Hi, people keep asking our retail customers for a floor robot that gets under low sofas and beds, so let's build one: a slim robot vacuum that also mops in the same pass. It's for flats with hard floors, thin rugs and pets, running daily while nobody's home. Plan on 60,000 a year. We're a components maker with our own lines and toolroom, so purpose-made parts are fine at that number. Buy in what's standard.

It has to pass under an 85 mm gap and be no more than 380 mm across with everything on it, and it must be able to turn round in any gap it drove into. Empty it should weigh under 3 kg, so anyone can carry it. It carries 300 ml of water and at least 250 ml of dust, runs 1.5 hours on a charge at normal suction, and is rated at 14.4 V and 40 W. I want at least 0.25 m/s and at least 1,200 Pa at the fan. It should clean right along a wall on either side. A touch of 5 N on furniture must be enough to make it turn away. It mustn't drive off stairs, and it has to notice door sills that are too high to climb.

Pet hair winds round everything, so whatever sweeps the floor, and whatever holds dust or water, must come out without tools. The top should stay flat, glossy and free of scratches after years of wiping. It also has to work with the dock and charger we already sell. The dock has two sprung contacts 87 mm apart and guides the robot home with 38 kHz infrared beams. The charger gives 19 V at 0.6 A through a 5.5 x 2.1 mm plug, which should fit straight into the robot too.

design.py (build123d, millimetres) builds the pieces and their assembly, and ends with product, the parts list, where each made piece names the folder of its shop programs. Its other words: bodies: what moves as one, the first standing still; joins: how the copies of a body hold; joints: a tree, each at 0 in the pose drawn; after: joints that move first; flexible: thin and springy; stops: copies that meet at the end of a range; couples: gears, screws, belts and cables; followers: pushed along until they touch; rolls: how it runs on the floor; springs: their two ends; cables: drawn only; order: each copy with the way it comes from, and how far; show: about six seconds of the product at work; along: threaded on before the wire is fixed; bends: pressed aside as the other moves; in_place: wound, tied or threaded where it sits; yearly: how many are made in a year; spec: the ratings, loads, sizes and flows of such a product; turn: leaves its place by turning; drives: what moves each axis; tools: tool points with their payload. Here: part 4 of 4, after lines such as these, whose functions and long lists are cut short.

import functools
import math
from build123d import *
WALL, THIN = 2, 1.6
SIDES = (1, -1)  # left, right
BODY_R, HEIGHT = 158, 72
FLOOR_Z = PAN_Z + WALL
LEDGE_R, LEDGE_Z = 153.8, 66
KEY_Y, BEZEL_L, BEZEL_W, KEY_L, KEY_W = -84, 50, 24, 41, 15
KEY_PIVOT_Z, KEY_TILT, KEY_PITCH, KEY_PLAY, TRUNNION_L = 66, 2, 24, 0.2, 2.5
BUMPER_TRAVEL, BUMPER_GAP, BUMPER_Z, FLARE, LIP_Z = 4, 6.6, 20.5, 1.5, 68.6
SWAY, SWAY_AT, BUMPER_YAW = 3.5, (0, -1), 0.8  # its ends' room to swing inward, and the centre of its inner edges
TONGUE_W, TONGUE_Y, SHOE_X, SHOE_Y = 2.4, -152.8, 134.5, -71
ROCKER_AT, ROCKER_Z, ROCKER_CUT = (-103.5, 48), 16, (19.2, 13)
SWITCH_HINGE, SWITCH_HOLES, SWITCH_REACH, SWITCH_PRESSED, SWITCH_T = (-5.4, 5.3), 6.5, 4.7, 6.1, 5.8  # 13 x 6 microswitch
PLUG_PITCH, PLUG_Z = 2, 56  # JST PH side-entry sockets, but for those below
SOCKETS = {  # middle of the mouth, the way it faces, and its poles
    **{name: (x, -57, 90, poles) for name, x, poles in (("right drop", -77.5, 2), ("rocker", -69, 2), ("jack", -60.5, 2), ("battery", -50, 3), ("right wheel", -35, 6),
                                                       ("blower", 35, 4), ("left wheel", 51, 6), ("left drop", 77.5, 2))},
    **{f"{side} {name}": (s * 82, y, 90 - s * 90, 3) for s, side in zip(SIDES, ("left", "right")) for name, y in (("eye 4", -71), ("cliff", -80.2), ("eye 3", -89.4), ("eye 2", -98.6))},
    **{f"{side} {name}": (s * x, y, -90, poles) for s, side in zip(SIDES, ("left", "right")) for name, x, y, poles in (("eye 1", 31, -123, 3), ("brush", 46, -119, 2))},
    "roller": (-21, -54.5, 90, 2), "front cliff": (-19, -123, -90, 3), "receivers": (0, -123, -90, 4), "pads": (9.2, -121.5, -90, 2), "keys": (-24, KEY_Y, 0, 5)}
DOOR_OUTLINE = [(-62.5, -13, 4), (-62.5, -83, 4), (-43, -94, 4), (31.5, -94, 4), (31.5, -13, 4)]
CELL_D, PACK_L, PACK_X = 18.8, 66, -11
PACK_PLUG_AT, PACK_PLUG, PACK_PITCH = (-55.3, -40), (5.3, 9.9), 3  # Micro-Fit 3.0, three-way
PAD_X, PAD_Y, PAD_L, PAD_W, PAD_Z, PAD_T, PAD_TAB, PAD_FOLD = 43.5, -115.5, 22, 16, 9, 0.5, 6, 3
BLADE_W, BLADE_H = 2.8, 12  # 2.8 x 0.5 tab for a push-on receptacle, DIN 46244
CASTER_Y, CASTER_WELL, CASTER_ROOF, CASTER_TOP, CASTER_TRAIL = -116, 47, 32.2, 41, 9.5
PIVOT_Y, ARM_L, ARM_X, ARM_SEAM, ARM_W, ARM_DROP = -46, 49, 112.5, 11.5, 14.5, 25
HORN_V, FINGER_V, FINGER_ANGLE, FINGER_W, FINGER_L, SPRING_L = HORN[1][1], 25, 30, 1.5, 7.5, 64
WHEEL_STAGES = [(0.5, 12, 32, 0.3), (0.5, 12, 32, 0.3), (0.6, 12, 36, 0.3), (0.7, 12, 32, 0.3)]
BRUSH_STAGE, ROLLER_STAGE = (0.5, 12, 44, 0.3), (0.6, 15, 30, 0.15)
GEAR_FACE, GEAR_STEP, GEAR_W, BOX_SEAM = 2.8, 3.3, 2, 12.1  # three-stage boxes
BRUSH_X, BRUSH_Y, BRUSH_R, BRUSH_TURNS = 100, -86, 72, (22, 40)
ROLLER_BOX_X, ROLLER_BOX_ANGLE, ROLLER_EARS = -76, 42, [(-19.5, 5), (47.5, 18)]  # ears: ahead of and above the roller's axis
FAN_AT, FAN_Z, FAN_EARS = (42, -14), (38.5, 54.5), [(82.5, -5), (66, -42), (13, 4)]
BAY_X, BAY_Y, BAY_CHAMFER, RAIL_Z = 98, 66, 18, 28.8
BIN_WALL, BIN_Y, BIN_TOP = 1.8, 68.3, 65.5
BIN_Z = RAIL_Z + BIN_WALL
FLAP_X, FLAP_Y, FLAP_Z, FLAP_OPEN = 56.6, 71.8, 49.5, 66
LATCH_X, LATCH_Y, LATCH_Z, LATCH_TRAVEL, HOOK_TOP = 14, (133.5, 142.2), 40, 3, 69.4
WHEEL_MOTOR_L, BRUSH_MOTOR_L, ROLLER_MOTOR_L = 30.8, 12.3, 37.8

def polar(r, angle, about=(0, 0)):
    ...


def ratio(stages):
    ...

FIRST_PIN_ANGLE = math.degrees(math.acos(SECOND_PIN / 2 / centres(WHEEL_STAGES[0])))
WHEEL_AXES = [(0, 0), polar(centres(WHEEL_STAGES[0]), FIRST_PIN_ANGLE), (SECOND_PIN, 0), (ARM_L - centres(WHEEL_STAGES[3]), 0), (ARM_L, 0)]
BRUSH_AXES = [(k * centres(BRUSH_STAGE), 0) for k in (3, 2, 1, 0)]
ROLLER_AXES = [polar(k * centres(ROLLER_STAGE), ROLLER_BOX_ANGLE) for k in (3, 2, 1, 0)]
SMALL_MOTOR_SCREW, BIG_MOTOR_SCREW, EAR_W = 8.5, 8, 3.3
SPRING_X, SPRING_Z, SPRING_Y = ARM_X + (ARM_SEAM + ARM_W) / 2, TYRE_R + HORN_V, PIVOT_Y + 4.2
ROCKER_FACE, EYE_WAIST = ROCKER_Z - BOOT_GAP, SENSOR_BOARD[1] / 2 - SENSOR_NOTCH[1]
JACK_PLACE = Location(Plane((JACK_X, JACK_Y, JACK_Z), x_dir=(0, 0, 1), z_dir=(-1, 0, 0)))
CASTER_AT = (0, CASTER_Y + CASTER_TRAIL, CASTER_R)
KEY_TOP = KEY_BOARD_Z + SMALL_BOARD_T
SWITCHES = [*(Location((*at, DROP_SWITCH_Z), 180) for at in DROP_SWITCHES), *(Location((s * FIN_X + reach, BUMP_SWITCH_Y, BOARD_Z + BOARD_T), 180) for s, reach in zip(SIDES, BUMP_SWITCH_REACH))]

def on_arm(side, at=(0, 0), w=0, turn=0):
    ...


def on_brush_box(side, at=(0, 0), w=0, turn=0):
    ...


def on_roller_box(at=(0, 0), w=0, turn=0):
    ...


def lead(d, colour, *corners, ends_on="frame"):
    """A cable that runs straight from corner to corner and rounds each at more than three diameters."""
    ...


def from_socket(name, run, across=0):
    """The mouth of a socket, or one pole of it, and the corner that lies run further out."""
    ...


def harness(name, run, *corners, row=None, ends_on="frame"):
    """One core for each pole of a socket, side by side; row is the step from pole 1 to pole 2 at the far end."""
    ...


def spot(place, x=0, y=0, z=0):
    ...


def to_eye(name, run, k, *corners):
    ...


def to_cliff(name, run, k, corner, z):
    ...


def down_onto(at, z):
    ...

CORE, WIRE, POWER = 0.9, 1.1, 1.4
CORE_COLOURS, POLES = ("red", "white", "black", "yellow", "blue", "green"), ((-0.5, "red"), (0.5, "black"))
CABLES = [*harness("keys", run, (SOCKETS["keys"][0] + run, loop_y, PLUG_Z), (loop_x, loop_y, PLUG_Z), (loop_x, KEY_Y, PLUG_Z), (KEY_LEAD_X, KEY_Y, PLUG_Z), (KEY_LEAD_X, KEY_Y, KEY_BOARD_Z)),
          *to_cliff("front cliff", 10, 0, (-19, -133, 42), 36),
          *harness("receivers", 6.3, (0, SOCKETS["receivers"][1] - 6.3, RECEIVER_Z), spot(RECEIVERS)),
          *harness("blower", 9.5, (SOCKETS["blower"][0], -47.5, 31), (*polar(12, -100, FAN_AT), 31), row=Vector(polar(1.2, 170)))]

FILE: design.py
for n, (s, side) in enumerate(zip(SIDES, ("left", "right"))):
    motor = on_arm(s, turn=FIRST_PIN_ANGLE + 90)
    encoder = spot(motor, 9, 0, -WHEEL_MOTOR_L - 7)
    CABLES += [*harness(f"{side} wheel", 9.5, (SOCKETS[f"{side} wheel"][0], -47.5, encoder[2]), encoder, row=motor.y_axis.direction * 1.5, ends_on=f"{side} arm"),
               *to_eye(f"{side} eye 1", 6, n), *to_eye(f"{side} eye 2", 6.5, 2 + n), *to_eye(f"{side} eye 3", 20, 4 + n), *to_eye(f"{side} eye 4", 32, 6 + n, (s * 131, -53, PLUG_Z)),
               *to_cliff(f"{side} cliff", 18, 1 + n, (s * 120, -68, 60), 60)]
    for k, (pole, colour) in enumerate(POLES):
        pin = spot(SWITCHES[n], s * (5.08, -5.08)[k], -3.3, 3.2)
        tag = spot(on_brush_box(s, BRUSH_AXES[0], BOX_SEAM + THIN + BRUSH_MOTOR_L + 1.5), (8.4, -8.4)[k])
        start, corner = from_socket(f"{side} drop", 5, -s * pole)
        CABLES += [lead(WIRE, colour, start, corner, (start[0], pin[1], 59.5 + 2 * k), *down_onto(pin, 59.5 + 2 * k))]
        start, corner = from_socket(f"{side} brush", 8.5 + 3 * k, pole)  # red is pole 1 on both sides; the board reverses the right motor
        CABLES += [lead(WIRE, colour, start, corner, (*corner[:2], tag[2]), *[(s * 69, -116, tag[2])] * k, tag)]
for k, (pole, colour) in enumerate(POLES):
    start, corner = from_socket("pads", 7.8, -pole)
    blade = (SIDES[k] * (PAD_X - PAD_L / 2 - 1.5 * PAD_T), PAD_Y, PAD_Z + BLADE_H)
    CABLES += [lead(WIRE, colour, start, corner, (*corner[:2], 41), (blade[0], corner[1], 41), *down_onto(blade, 41))]
    start, corner = from_socket("roller", 22.5, pole)
    tag = spot(on_roller_box(ROLLER_AXES[0], 0, ROLLER_BOX_ANGLE + 90), 0, (-9.85, 9.85)[k], -ROLLER_MOTOR_L - 2.5)
    CABLES += [lead(POWER, colour, start, corner, (start[0], *tag[1:]), tag)]
    start, corner = from_socket("rocker", 17, pole)
    tag = (ROCKER_AT[0] + 7 * k, ROCKER_AT[1] + 4 * pole, ROCKER_FACE + 20)
    CABLES += [lead(POWER, "red", start, corner, (start[0], -22, 63), (start[0], tag[1], 63), *down_onto(tag, 55))]
    start, corner = from_socket("jack", 17, pole)
    CABLES += [lead(WIRE, colour, start, corner, (start[0], -22, 63), (start[0], 56 + 2 * pole, 63), (-134 - 2 * pole, 56 + 2 * pole, 58), spot(JACK_PLACE, 3 * pole, 0, 2 * pole - 21), spot(JACK_PLACE, 3 * pole, 0, -13))]
# The pack's lead lies in a loop beside it, and is drawn straight through its plug and socket, without their contacts
for pole, colour in ((-1, "red"), (0, "white"), (1, "black")):
    x, y, low, back = PACK_PLUG_AT[0], PACK_PLUG_AT[1] + pole * PACK_PITCH, 16.4 - 1.6 * pole, -61 - pole * PACK_PITCH
    CABLES += [lead(POWER, colour, *from_socket("battery", 3, pole), (x, y, PLUG_Z), (x, y, low), (x, back, low), (x, back, 27.5), (PACK_X - 2 * CELL_D - 1.5, back, 27.5))]

def named(piece, *numbers):
    """Copies by number: one number, or the first and the last."""
    return [f"{piece}-{k}" for k in range(numbers[0], numbers[-1] + 1)]


def made(material, finish, name, **more):
    return {name: {"folder": name.lower().replace(" ", "_"), "material": material, "finish": finish, **more}}


def family(material, finish, *names):
    return {key: piece for name in names for key, piece in made(material, finish, name).items()}


def unit(bought, parts):
    return {name: {"bought": bought, "material": material, "finish": finish, "grams": grams, **dict(*more)} for name, (material, finish, grams, *more) in parts.items()}


def face_threads(x, d, pitch):
    return {"threads": [{"male": False, "d": d, "pitch": pitch, "from": [s * x, 0, 0], "to": [s * x, 0, -3]} for s in SIDES]}


def hinge(name, on, place, axis=None, **more):
    return {"name": name, "type": "hinge", "on": on, "moves": name, "at": list(place.position), "axis": axis or list(place.z_axis.direction), **more}


def slide(name, on, at, axis, travel, **more):
    return {"name": name, "type": "slide", "on": on, "moves": name, "at": list(at), "axis": axis, "range": [0, travel], **more}


def put(names, way, travel=40, **more):
    return {"put": [names] if isinstance(names, str) else names, "from": list(way), "travel": travel, **more}


def group(name, first, *steps):
    return {"group": name, "steps": [{"put": [first] if isinstance(first, str) else first}, *steps]}


def train(shafts, stages, pinions, wheels):
    """Each shaft of a gear train follows the next slower one."""
    return [{"follows": fast, "drive": slow, "ratio": -stage[2] / stage[1], "between": [pinion, wheel]} for fast, slow, stage, pinion, wheel in zip(shafts, shafts[1:], stages, pinions, wheels)]


UP, BELOW, LEFT, RIGHT, AHEAD, BEHIND = (0, 0, 1), (0, 0, -1), (1, 0, 0), (-1, 0, 0), (0, -1, 0), (0, 1, 0)
BLACK, GLOSS, GREY, WHITE, SMOKE = "#1b1b1c plastic", "#141415 plastic", "#a9a8a2 plastic", "#f4f4f2 plastic", "#33363b plastic"
WHEEL_RPM, BRUSH_RPM, ROLLER_RPM, FAN_RPM = 4800, 7500, 9500, 18000
bodies, joins, joints, couples, followers, stops, springs, drives, modules, fit_brushes, fit_wheels, fit_hubs = {"frame": ["Chassis-1"]}, [], [], [], [], [], [], [], [], [], [], []

for n, (s, side) in enumerate(zip(SIDES, ("left", "right")), 1):
    out, inward, arm, case, lid, cover = (s, 0, 0), (-s, 0, 0), f"{side} arm", *(f"{side.title()} {piece}-1" for piece in ("arm case", "arm lid", "wheel cover"))
    pins, lid_screws, motor_screws = named("Gear pin", 3 * n - 2, 3 * n), named("Countersunk screw", 20 + 3 * n, 22 + 3 * n), named("Motor screw", 2 * n - 1, 2 * n)
    washers = named("Motor washer", 2 * n - 1, 2 * n)

    # Drive wheel: four stages in a sprung arm. A hexagon drives the hub; its thread-forming screw carries no torque
    shafts = [f"{side} wheel {name}" for name in ("rotor", "gear 1", "gear 2", "gear 3")] + [f"{side} wheel"]
    gears = [f"{name}-{n}" for name in ("Motor pinion", "First gear", "Second gear", "Third gear", "Axle gear")]
    bodies |= {arm: [case, lid, f"Wheel motor-{n}", f"Bearing outer ring-{n}", *pins, *lid_screws, *washers, *motor_screws], **{name: [gear] for name, gear in zip(shafts, gears)}}
    bodies[shafts[0]] += [f"Wheel rotor-{n}"]
    bodies[shafts[4]] += [f"Bearing inner ring-{n}", f"Wheel hub-{n}", f"Tyre-{n}", f"Case screw-{24 + n}"]
    joints += [hinge(arm, "frame", on_arm(s), [-1, 0, 0], range=[0, ARM_DROP], lifted=True), *(hinge(name, arm, on_arm(s, at), [1, 0, 0]) for name, at in zip(shafts, WHEEL_AXES))]
    couples += train(shafts, WHEEL_STAGES, gears, gears[1:])
    joins += [[gears[0], f"Wheel rotor-{n}", "press"], [f"Bearing outer ring-{n}", case, "press"], [f"Bearing inner ring-{n}", gears[4], "press"], [f"Tyre-{n}", f"Wheel hub-{n}", "press"],
              *([pin, case, "press"] for pin in pins), [f"Microswitch-{n + 2}", "Main board-1", "solder"]]
    stops += [{"joint": arm, "at": 0, "between": [case, "Chassis-1"]}, {"joint": arm, "at": ARM_DROP, "between": [lid, "Chassis-1"]}]
    springs += [{"copy": f"Wheel spring-{n}", "from": [arm, [s * SPRING_X, SPRING_Y, SPRING_Z]], "to": ["frame", [s * SPRING_X, SPRING_Y + SPRING_L, SPRING_Z]]}]
    drives += [{"joint": shafts[4], "by": [f"Wheel motor-{n}", f"Wheel rotor-{n}"], "rated": 0.1, "peak": 0.5, "speed": round(6 * WHEEL_RPM / ratio(WHEEL_STAGES))}]
    modules += [group(f"{side} wheel", f"Wheel hub-{n}", put(f"Tyre-{n}", out)),
                group(f"{side} wheel module", case, put([f"Bearing outer ring-{n}", f"Bearing inner ring-{n}"], out), put([f"Wheel motor-{n}", f"Wheel rotor-{n}"], inward), put(washers, out), put(motor_screws, out),
                      put(gears[0], out), put(pins, out), *(put(gears[k], out) for k in (4, 1, 2, 3)), put(lid, out), put(lid_screws, out), put(f"@{side} wheel", inward), put(f"Case screw-{24 + n}", inward))]
    fit_wheels += [put(f"@{side} wheel module", BELOW, 70), put(cover, BELOW), put(named("Countersunk screw", 4 * n - 3, 4 * n), BELOW), put(f"Wheel spring-{n}", UP),
                   put([f"Microswitch-{n}", f"Switch lever-{n}"], UP)]

    # Wheel-drop and bumper switches, and a key's switch
    for name, k, pusher in ((f"{side} drop switch", n, case), (f"{side} bumper switch", n + 2, "Bumper-1")):
        bodies[name] = [f"Switch lever-{k}"]
        joints += [hinge(name, "frame", SWITCHES[k - 1] * Pos(*SWITCH_HINGE, SWITCH_T / 2), [0, 0, -1], range=[0, 10.5])]
        followers += [{"joint": name, "between": [f"Switch lever-{k}", pusher], "toward": -1}]
    key = ("power key", "home key")[n - 1]
    bodies[key] = [f"Key button-{n}"]
    joints += [slide(key, "frame", (0, KEY_Y + s * KEY_PITCH / 2, KEY_TOP + 5), [0, 0, -1], 0.25)]
    followers += [{"joint": key, "between": [f"Key button-{n}", "Key cap-1"], "toward": -1}]
    joins += [[f"Key switch-{n}", "Key board-1", "solder"], [f"Charging pad-{n}", "Chassis-1", "stake"]]

    # Side brush: three stages
    shafts = [f"{side} brush {name}" for name in ("rotor", "gear 1", "gear 2")] + [f"{side} brush"]
    gears = [f"Motor pinion-{n + 2}", *named("Brush cluster gear", 2 * n - 1, 2 * n), f"Brush output gear-{n}"]
    pins, tufts = named("Gear pin", 2 * n + 5, 2 * n + 6), named("Bristle tuft", 3 * n - 2, 3 * n)
    bodies |= {name: [gear] for name, gear in zip(shafts, gears)}
    bodies[shafts[0]] += [f"Brush rotor-{n}"]
    bodies[shafts[3]] += [f"Brush hub-{n}", f"Felt washer-{n}", *tufts]
    joints += [hinge(name, "frame", on_brush_box(s, at), [0, 0, -s]) for name, at in zip(shafts, BRUSH_AXES)]
    couples += train(shafts, [BRUSH_STAGE] * 3, gears, gears[1:])
    joins += [[gears[0], f"Brush rotor-{n}", "press"], [f"Brush hub-{n}", gears[3], "snap"], *([pin, f"Brush gear case-{n}", "press"] for pin in pins), *([t, f"Brush hub-{n}", "glue"] for t in tufts)]
    drives += [{"joint": shafts[3], "by": [f"Brush motor-{n}", f"Brush rotor-{n}"], "rated": 0.025, "peak": 0.12, "speed": round(6 * BRUSH_RPM / ratio([BRUSH_STAGE] * 3))}]
    modules += [group(f"{side} brush motor", f"Brush gear lid-{n}", put([f"Brush motor-{n}", f"Brush rotor-{n}"], UP), put(named("Motor screw", 2 * n + 3, 2 * n + 4), BELOW), put(gears[0], BELOW)),
                group(f"{side} brush", f"Brush hub-{n}", *(put(t, (*polar(1, BRUSH_TURNS[n - 1] + 120 * k), 0), 15) for k, t in enumerate(tufts)))]
    fit_brushes += [put(f"Brush gear case-{n}", UP, 60), put(pins, UP, 60), *(put(gears[k], UP, 60) for k in (3, 2, 1)), put(f"@{side} brush motor", UP, 60), put(named("Case screw", 7 + 2 * n, 8 + 2 * n), UP, 60)]
    fit_hubs += [put(f"Felt washer-{n}", BELOW), put(f"@{side} brush", BELOW)]

ROLLER_SHAFTS, ROLLER_GEARS = ["roller rotor", "roller gear 1", "roller gear 2", "roller"], ["Roller pinion-1", *named("Roller cluster gear", 1, 2), "Roller output gear-1"]
TAPPED = lambda d, length, pitch, start=0: {"threads": [{"male": True, "d": d, "pitch": -pitch, "from": [0, 0, -start], "to": [0, 0, -length]}]}

product = {
    "name": "Slim robot vacuum and mop",
    "yearly": 60000,
    "pieces": {
        **family("ABS", BLACK, "Chassis", "Left wheel cover", "Right wheel cover", "Battery door", "Lower strip", "Left arm case", "Right arm case", "Wheel hub", "Roller tube", "Drive plug", "Idle plug", "Roller guard", "Clamp bar"),
        **family("acetal (POM)", BLACK, "Left arm lid", "Right arm lid", "Brush gear case", "Brush gear lid", "Roller gear case", "Roller gear lid"),
        **family("ABS", GLOSS, "Top shell", "Bumper"),
        **family("ABS", GREY, "Suction duct", "Suction duct cover", "Exhaust duct", "Exhaust duct cover", "Filter frame", "Bin flap"),
        **family("ABS", SMOKE, "Dust bin", "Bin deck", "Filter cover", "Water tank", "Tank lid"),
        **family("ABS", "chrome", "Bezel"),
        **family("PC", GLOSS, "Window band", "Cliff window", "Key cap"),
        **family("PC", "clear", "Light guide"),
        **family("acetal (POM)", WHITE, "First gear", "Third gear", "Brush cluster gear", "Roller cluster gear"),
        **family("PA6", WHITE, "Motor pinion", "Roller pinion", "Second gear", "Axle gear", "Brush output gear", "Roller output gear", "Brush hub"),
        **family("acetal (POM)", BLACK, "Caster body", "Bearing block", "Bin latch"),
        **family("PA6", "#2c2c2e plastic", "Caster roller"),
        **family("rubber NR", "#55565a rubber", "Tyre"),
        **family("TPE", "black rubber", "Roller vanes"),
        **family("rubber NBR", "black rubber", "Scraper", "Rubber strip", "Fan washer"),
        **family("silicone", "clear", "Switch boot"),
        **family("silicone", "grey rubber", "Tank plug"),
        **family("foam", "black foam", "Battery pad", "Fan gasket", "Port gasket", "Foam filter"),
        **family("felt", "white felt", "Felt washer", "Wick"),
        **family("fabric", "#8fbfec fabric", "Mop cloth"),
        **family("FR4", "green", "Main board", "Key board", "Sensor board", "Receiver board"),
        **family("spring steel", "steel", "Wheel spring", "Latch spring"),
        **made("stainless spring steel 301", "stainless steel", "Bumper spring", flexible=True),
        **made("steel DC01", "nickel", "Charging pad", set=True),
        **made("cold-heading steel C10C", "zinc steel", "Caster stem"),
        **unit("toughened glass disc 290 x 2 with an oval hole, black on its back", {"Top plate": ("glass", "#202021 paint", 330)}),
        **unit("die-cut ring of double-sided acrylic foam tape, 264 x 240 x 0.5", {"Glass tape": ("foam", "black foam", 3)}),
        **unit("lithium-ion pack, 4 x 18650, 14.4 V 2600 mAh, with protection board and thermistor", {"Battery": ("lithium-ion", "#2a62b8 plastic", 195)}),
        **unit("brushed DC motor 370 with Hall encoder and knurled shaft, 12 V 3 W, 4800 rpm", {"Wheel motor": ("steel", "zinc steel", 50, face_threads(SMALL_MOTOR_SCREW, 2, 0.4)), "Wheel rotor": ("steel", "steel", 3)}),
        **unit("brushed DC motor RF-300 with knurled shaft, 12 V 1 W, 7500 rpm", {"Brush motor": ("steel", "zinc steel", 22, face_threads(SMALL_MOTOR_SCREW, 2, 0.4)), "Brush rotor": ("steel", "steel", 0.5)}),
        **unit("brushed DC motor RS-385PH with knurled shaft, 12 V 12 W, 9500 rpm", {"Roller motor": ("steel", "zinc steel", 75, face_threads(BIG_MOTOR_SCREW, 2.5, 0.45)), "Roller rotor": ("steel", "steel", 1.6)}),
        **unit("brushless fan motor with impeller, volute and ball bearings, 14.4 V 18 W, 18000 rpm, 1400 Pa", {"Blower": ("PBT-GF30", GREY, 68), "Impeller": ("PBT-GF30", BLACK, 14)}),
        **unit("subminiature microswitch with lever, 13 x 6, 1 A, 0.25 N, right-angle pins", {"Microswitch": ("PBT", "black plastic", 0.5), "Switch lever": ("stainless steel 301", "stainless steel", 0.1)}),
        **unit("tactile switch 6 x 6 x 5, surface mount, 1.6 N", {"Key switch": ("PA6", "black plastic", 0.25), "Key button": ("acetal", "grey plastic", 0.03)}),
        **unit("snap-in rocker switch KCD1-101, 21 x 15, 6 A", {"Power switch": ("PA66", "black plastic", 2.8), "Power rocker": ("PA66", "#b8323c plastic", 0.9)}),
        **unit("hexagon panel nut M8 x 1", {"Socket nut": ("brass", "nickel", 0.6, {"threads": [{"male": False, "d": 8, "pitch": 1, "from": [0, 0, 0], "to": [0, 0, 2]}]})}),
        **unit("sealed ball bearing 6700-2RS, 10 x 15 x 4", {"Roller bearing outer ring": ("steel", "steel", 0.8), "Roller bearing inner ring": ("steel", "steel", 0.6)}),
        **unit("sintered bronze bush 3 x 6 x 6", {"Roller bush": ("sintered bronze", "bronze", 0.9)}),
        **unit("tuft of nylon bristles 0.2 mm, fused at the root", {"Bristle tuft": ("PA6", "#69696b plastic", 0.6, {"flexible": True})}),
        **unit("ISO 8745 half-grooved pin 3 x 18", {"Roller pin": ("steel", "steel", 1)}),
        **unit("Micro-Fit 3.0 panel housing 43640-0300, 3-way, 5 A", {"Battery socket": ("PBT", "black plastic", 0.9)}),
        **unit("Micro-Fit 3.0 latching housing 43645-0300, 3-way, 5 A", {"Battery plug": ("PBT", "black plastic", 0.7)}),
        **unit("closed-cell foam tape 6 x 2, self-adhesive", {"Filter seal": ("foam", "black foam", 0.3)}),
        **unit("pleated HEPA filter element 106 x 42 x 6", {"HEPA filter": ("paper", "white paper", 9)}),
        **unit("hook-and-loop fastener 90 x 20, hook side self-adhesive", {"Hook tape": ("fabric", "black fabric", 0.5), "Loop tape": ("fabric", "white fabric", 0.4)}),
        **unit("polyester binding tape, 10 wide", {"Cloth binding": ("fabric", "#c4def6 fabric", 2)}),
        **unit("countersunk tapping screw 2.2 x 8, cross recess, head 4.4", {"Countersunk screw": ("steel", "blackened steel", 0.22, TAPPED(2.2, 8, 0.8, 1.2))}),
        "Charging socket": {"bought": "JACK 5.5x2.1"},
        "Bearing outer ring": {"bought": "BEARING 688"},
        "Bearing inner ring": {"bought": "BEARING 688"},
        "Gear pin": {"bought": "ISO2338 2x12"},  # each is seated in case and lid, and shut in lengthwise; all gears and pins run in PTFE grease
        "Caster pin": {"bought": "ISO2338 2x30"},
        "Case screw": {"bought": "TAPPING 2.9x9.5"},
        "Small screw": {"bought": "TAPPING 2.2x6.5"},
        "Motor washer": {"bought": "ISO7089 M2"},  # spreads the screw's 0.05 N m over the ABS case at 8 MPa
        "Motor screw": {"bought": "ISO7045 M2x4"},  # all motor screws have a dry nylon patch; no liquid threadlocker touches the plastic
        "Roller motor screw": {"bought": "ISO7045 M2.5x5"},
    },
    "bodies": {
        **bodies,
        "roller rotor": ["Roller pinion-1", "Roller rotor-1"], "roller gear 1": [ROLLER_GEARS[1]], "roller gear 2": [ROLLER_GEARS[2]],
        "roller": ["Roller output gear-1", "Roller bearing inner ring-1", "Drive plug-1", "Roller tube-1", "Roller vanes-1", "Idle plug-1", "Roller pin-1"],
        "fan": ["Impeller-1"],
        "caster": ["Caster body-1", "Caster stem-1", "Caster pin-1"], "caster roller": ["Caster roller-1"],
        "bumper": ["Bumper-1", "Window band-1", "Rubber strip-1", "Lower strip-1", *named("Countersunk screw", 15, 22)],
        "key cap": ["Key cap-1"], "power switch": ["Power rocker-1"],
        "bin": ["Dust bin-1", "Latch spring-1", "Bin deck-1", "Filter frame-1", "Foam filter-1", "HEPA filter-1", "Filter seal-1", "Filter cover-1", "Water tank-1", "Tank lid-1", "Tank plug-1",
                *named("Wick", 1, 4), *named("Hook tape", 1, 2), *named("Loop tape", 1, 2), "Mop cloth-1", "Cloth binding-1"],
        "bin latch": ["Bin latch-1"], "bin flap": ["Bin flap-1"],
    },
    "joins": [
        *joins,
        # Each cliff board is kept on its pocket by the two panes that click over its ends; the top shell shuts the eyes in, and the bumper spring's foot the receivers
        *([f"Cliff window-{k}", f"Sensor board-{(k + 1) // 2}", "snap"] for k in range(1, 7)),
        ["Power switch-1", "Chassis-1", "snap"], ["Battery socket-1", "Chassis-1", "snap"], ["Battery plug-1", "Battery socket-1", "snap"], ["Battery pad-1", "Battery door-1", "glue"],
        ["Glass tape-1", "Top shell-1", "glue"], ["Top plate-1", "Glass tape-1", "glue"], ["Bezel-1", "Top plate-1", "glue"],
        ["Window band-1", "Bumper-1", "weld"], ["Rubber strip-1", "Window band-1", "glue"],
        ["Caster stem-1", "Caster body-1", "press"], ["Caster pin-1", "Caster body-1", "snap"],
        ["Roller pinion-1", "Roller rotor-1", "press"], *([pin, "Roller gear case-1", "press"] for pin in named("Gear pin", 11, 12)),
        ["Roller bearing outer ring-1", "Roller gear case-1", "press"], ["Roller bearing inner ring-1", "Roller output gear-1", "press"],
        ["Roller vanes-1", "Roller tube-1", "overmould"], ["Drive plug-1", "Roller tube-1", "glue"], ["Idle plug-1", "Roller tube-1", "glue"], ["Roller pin-1", "Idle plug-1", "press"],
        ["Roller bush-1", "Bearing block-1", "press"], ["Roller guard-1", "Chassis-1", "snap"],
        ["Suction duct cover-1", "Suction duct-1", "weld"], ["Exhaust duct cover-1", "Exhaust duct-1", "weld"], ["Fan gasket-1", "Blower-1", "glue"], ["Port gasket-1", "Chassis-1", "glue"],
        ["Bin deck-1", "Dust bin-1", "weld"], ["Filter cover-1", "Bin deck-1", "snap"], ["Filter seal-1", "HEPA filter-1", "glue"],  # the cover shuts the filter frame in
        ["Tank lid-1", "Water tank-1", "weld"], ["Tank plug-1", "Tank lid-1", "press"], ["Dust bin-1", "Tank lid-1", "snap"], *([wick, "Water tank-1", "press"] for wick in named("Wick", 1, 4)),
        *([tape, "Water tank-1", "glue"] for tape in named("Hook tape", 1, 2)), ["Cloth binding-1", "Mop cloth-1", "sew"],
        *([tape, "Mop cloth-1", "sew"] for tape in named("Loop tape", 1, 2)),
    ],
    "joints": [
        *joints,
        *(hinge(name, "frame", on_roller_box(at), [1, 0, 0]) for name, at in zip(ROLLER_SHAFTS, ROLLER_AXES)),
        hinge("fan", "frame", Pos(*FAN_AT, FAN_Z[0])),
        hinge("caster", "frame", Pos(0, CASTER_Y, CASTER_ROOF)), hinge("caster roller", "caster", Pos(*CASTER_AT), [1, 0, 0]),
        # The bumper slides back and yaws about its tongue. A slanting hit does both, and brings that side's fin to its stop at 1.1 degrees
        {"name": "bumper", "type": "turn-slide", "on": "frame", "moves": "bumper", "at": [0, TONGUE_Y, LEDGE_Z], "axis": [0, 1, 0], "about": [0, 0, 1],
         "range": {"slide": [0, BUMPER_TRAVEL], "turn": [-BUMPER_YAW, BUMPER_YAW]}, "after": {"bumper.slide": BUMPER_TRAVEL / 2}},
        hinge("key cap", "frame", Pos(0, KEY_Y, KEY_PIVOT_Z), [1, 0, 0], range=[-KEY_TILT, KEY_TILT]),
        hinge("power switch", "frame", Pos(*ROCKER_AT, ROCKER_FACE - 1), [0, 1, 0], range=[0, 20], holds_by=["Power rocker-1", "Power switch-1"]),
        slide("bin", "frame", (0, 100, RAIL_Z), [0, 1, 0], 110, comes_out=True, after={"bin latch": LATCH_TRAVEL}, holds_by=["Bin latch-1", "Top shell-1"]),
        slide("bin latch", "bin", (0, sum(LATCH_Y) / 2, LATCH_Z), [0, 0, -1], LATCH_TRAVEL),
        hinge("bin flap", "bin", Pos(0, FLAP_Y, FLAP_Z), [1, 0, 0], range=[0, FLAP_OPEN], holds_by="load"),
    ],
    "couples": [*couples, *train(ROLLER_SHAFTS, [ROLLER_STAGE] * 3, ROLLER_GEARS, ROLLER_GEARS[1:])],
    "followers": followers,
    "stops": [*stops, {"joint": "bumper.slide", "at": 0, "between": ["Bumper-1", "Top shell-1"]}, {"joint": "bumper.slide", "at": BUMPER_TRAVEL, "between": ["Bumper-1", "Chassis-1"]},
              {"joint": "bin latch", "at": 0, "between": ["Bin latch-1", "Bin deck-1"]}, {"joint": "bin latch", "at": LATCH_TRAVEL, "between": ["Bin latch-1", "Dust bin-1"]}],
    "springs": [*springs, {"copy": "Latch spring-1", "from": ["bin", [0, sum(LATCH_Y) / 2, BIN_Z + BIN_WALL]], "to": ["bin latch", [0, sum(LATCH_Y) / 2, BIN_TOP - 1.5]]}],
    "bends": [["Bumper spring-1", "Bumper-1"]],
    "drives": [*drives, {"joint": "roller", "by": ["Roller motor-1", "Roller rotor-1"], "rated": 0.05, "peak": 0.12, "speed": round(6 * ROLLER_RPM / ratio([ROLLER_STAGE] * 3))},
               {"joint": "fan", "by": ["Blower-1", "Impeller-1"], "rated": 0.006, "peak": 0.012, "speed": 6 * FAN_RPM}],
    "rolls": {"along": list(AHEAD), "wheels": [["left wheel", "Tyre-1"], ["right wheel", "Tyre-2"], ["caster roller", "Caster roller-1"]]},
    "tools": [{"on": "Water tank-1", "at": [0, 105, 17], "payload_kg": 0.3}],
    # Rails: the pack gives 14.4 V (16.8 V full) through its plug, the 5 A fuse and the rocker, which stops every drive: 1.7 A at usual suction, 2.3 A at full, and 5 A for a moment if all stall.
    # The controller sets the 12 V motors' voltage by pulse width. Pads and socket bring 19 V 0.6 A through a 1 A fuse to a charger chip, which runs on that supply alone:
    # it wakes a flat pack at 50 mA, charges at 0.5 A to 16.8 V, and watches the thermistor.
    # The main board makes 3.3 V 0.4 A for controller, gyroscope, encoders, sensors and keys. Each wheel motor has an H-bridge that limits it to 0.44 A (0.5 N m) and a six-way lead with its encoder;
    # each brush motor (cut at 0.2 A by its shunt, behind a 0.1 A resettable fuse) and the roller motor (cut at 2 A by its shunt) has a low-side switch and a two-way lead;
    # the blower (1.3 A) has its own driver and a four-way lead.
    # The eleven infrared boards have their emitters pulsed in two banks, dark when the robot sleeps; each is read lit and unlit, and no difference means no floor.
    # They, the two 38 kHz receivers and the key board have their own leads to inputs; so have the two wheel-drop switches. The bumper's switches are soldered to the board.
    "cables": CABLES,  # the plugs on the main board's sockets and the pads' receptacles are left off
    "order": [
        *modules,
        group("caster roller", "Caster roller-1", put("Caster pin-1", LEFT)),
        group("caster", "Caster body-1", put("@caster roller", BELOW)),
        group("roller gearbox", "Roller gear case-1", put(["Roller bearing outer ring-1", "Roller bearing inner ring-1"], LEFT),
              put(["Roller motor-1", "Roller rotor-1"], LEFT), put(named("Roller motor screw", 1, 2), RIGHT), put(named("Gear pin", 11, 12), RIGHT),
              *(put(gear, RIGHT) for gear in ROLLER_GEARS[::-1]), put("Roller gear lid-1", RIGHT), put(named("Countersunk screw", 29, 30), RIGHT)),
        group("exhaust", "Exhaust duct-1", put("Exhaust duct cover-1", UP)),
        group("suction", "Suction duct-1", put("Suction duct cover-1", UP)),
        group("main board", "Main board-1", put(["Microswitch-3", "Switch lever-3"], UP), put(["Microswitch-4", "Switch lever-4"], UP)),
        group("key board", "Key board-1", put(["Key switch-1", "Key button-1"], UP), put(["Key switch-2", "Key button-2"], UP)),
        group("glass", "Top plate-1", put("Bezel-1", UP)),
        group("top", "Top shell-1", put("Glass tape-1", UP), put("@glass", UP), put("Light guide-1", BELOW), put("Key cap-1", BELOW), put("@key board", BELOW), put(named("Small screw", 3, 4), BELOW),
              put("Charging socket-1", RIGHT, 20), put("Socket nut-1", LEFT, 12)),
        group("bumper", "Bumper-1", put("Window band-1", BELOW), put("Rubber strip-1", AHEAD, 150)),
        group("door", "Battery door-1", put("Battery pad-1", UP)),
        group("bearing block", "Bearing block-1", put("Roller bush-1", RIGHT)),
        group("roller", "Roller tube-1", put("Roller vanes-1", LEFT, 140), put("Drive plug-1", RIGHT), put("Idle plug-1", LEFT), put("Roller pin-1", LEFT), put("@bearing block", LEFT)),
        group("guard", "Roller guard-1", put("Scraper-1", UP), put("Clamp bar-1", UP), put(named("Countersunk screw", 11, 14), BELOW)),
        group("cloth", "Mop cloth-1", {"put": ["Cloth binding-1"], "in_place": "wound"},  # folded over the edge and sewn
              *(put([f"Loop tape-{k}", f"Hook tape-{k}"], UP) for k in (1, 2))),  # the hook tapes stay on the tank when the cloth is peeled off
        group("tank", "Water tank-1", put("Tank lid-1", UP), put("Tank plug-1", UP), put(named("Wick", 1, 4), BELOW), put("@cloth", BELOW)),
        group("filter", "HEPA filter-1", {"put": ["Filter seal-1"], "in_place": "wound"}),
        group("bin", "Dust bin-1", put("Latch spring-1", UP), put("Bin latch-1", UP), put("Bin flap-1", UP), put("Bin deck-1", UP), put("Filter frame-1", UP), put("Foam filter-1", UP),
              put("@filter", UP), put("Filter cover-1", UP)),
        group("bin and tank", "@tank", put("@bin", UP)),
        group("rocker", ["Power switch-1", "Power rocker-1"], put("Switch boot-1", BELOW)),
        {"put": ["Chassis-1"]},
        put(named("Charging pad", 1, 2), BELOW), put(named("Sensor board", 1, 3), UP, 60), put(named("Cliff window", 1, 6), BELOW),
        put("@rocker", BELOW), put("Battery socket-1", BELOW), put("@caster", BELOW), put("Caster stem-1", UP, 45),
        put("@roller gearbox", UP, 70), put(named("Case screw", 13, 14), UP), *fit_brushes, *fit_wheels,
        put("@exhaust", UP), put(named("Case screw", 20, 21), UP), put(named("Fan washer", 1, 3), UP),
        {"put": ["Blower-1", "Impeller-1"], "path": [[0, -3.3, 0], [0, 0, 50]]}, put(named("Case screw", 15, 17), UP), put("Fan gasket-1", UP),
        put("@suction", UP), put(named("Case screw", 18, 19), UP), put("Port gasket-1", BEHIND, 100),
        put(named("Sensor board", 4, 11), UP), put("Receiver board-1", UP), put("Bumper spring-1", UP), put(named("Small screw", 1, 2), UP), put("@main board", UP), put(named("Case screw", 22, 24), UP),
        put("@top", UP, 60), put(named("Case screw", 1, 8), BELOW, 60),
        {"put": ["@bumper"], "path": [[0, 0, 2.4], [0, -170, 0]]}, put("Lower strip-1", BELOW), put(named("Countersunk screw", 15, 22), BELOW),

        put("Battery plug-1", BELOW), put("Battery-1", BELOW), {"put": ["@door"], "turn": {"at": [0, DOOR_OUTLINE[0][1], FLOOR_Z], "axis": [1, 0, 0], "angle": 12}, "path": [[0, -3.5, -0.7], [0, 0, -30]]},
        put(named("Countersunk screw", 9, 10), BELOW),
        {"put": ["@roller"], "path": [[4, 0, 0], [0, 0, -45]]}, put("@guard", BELOW), *fit_hubs,
        put("@bin and tank", BEHIND, 120, aside={"Bin latch-1": [0, 0, -LATCH_TRAVEL]}),  # the latch ducks under the top shell on its ramp
    ],
    "show": [
        {"move": {"key cap": -KEY_TILT}, "seconds": 0.3},
        {"move": {"key cap": 0, "bin flap": 50, "fan": 720, "roller": 180, "left brush": 90, "right brush": 90}, "seconds": 0.5},
        {"move": {"roll": 450, "fan": 7200, "roller": 2160, "left brush": 1170, "right brush": 1170}, "seconds": 2.5, "steady": True},
        {"move": {"roll": 454, "bumper.slide": BUMPER_TRAVEL, "fan": 7920, "roller": 2340, "left brush": 1260, "right brush": 1260}, "seconds": 0.3},
        {"move": {"roll": 250, "bumper.slide": 0, "caster": 180, "fan": 11520, "roller": 3600, "left brush": 1800, "right brush": 1800}, "seconds": 1.5},
        {"move": {"bin flap": 0, "bin latch": LATCH_TRAVEL}, "seconds": 0.4},
        {"move": {"bin": 90}, "seconds": 1},
    ],
    "spec": {"grams": 2400, "size": [None, None, HEIGHT + 1], "volts": 14.4, "watts": 40, "run_hours": 1.5,
             "flows": [{"of": "air", "in": [0, 55, 41], "out": [125, 65, 48], "open": {"bin flap": 50}}]},
}
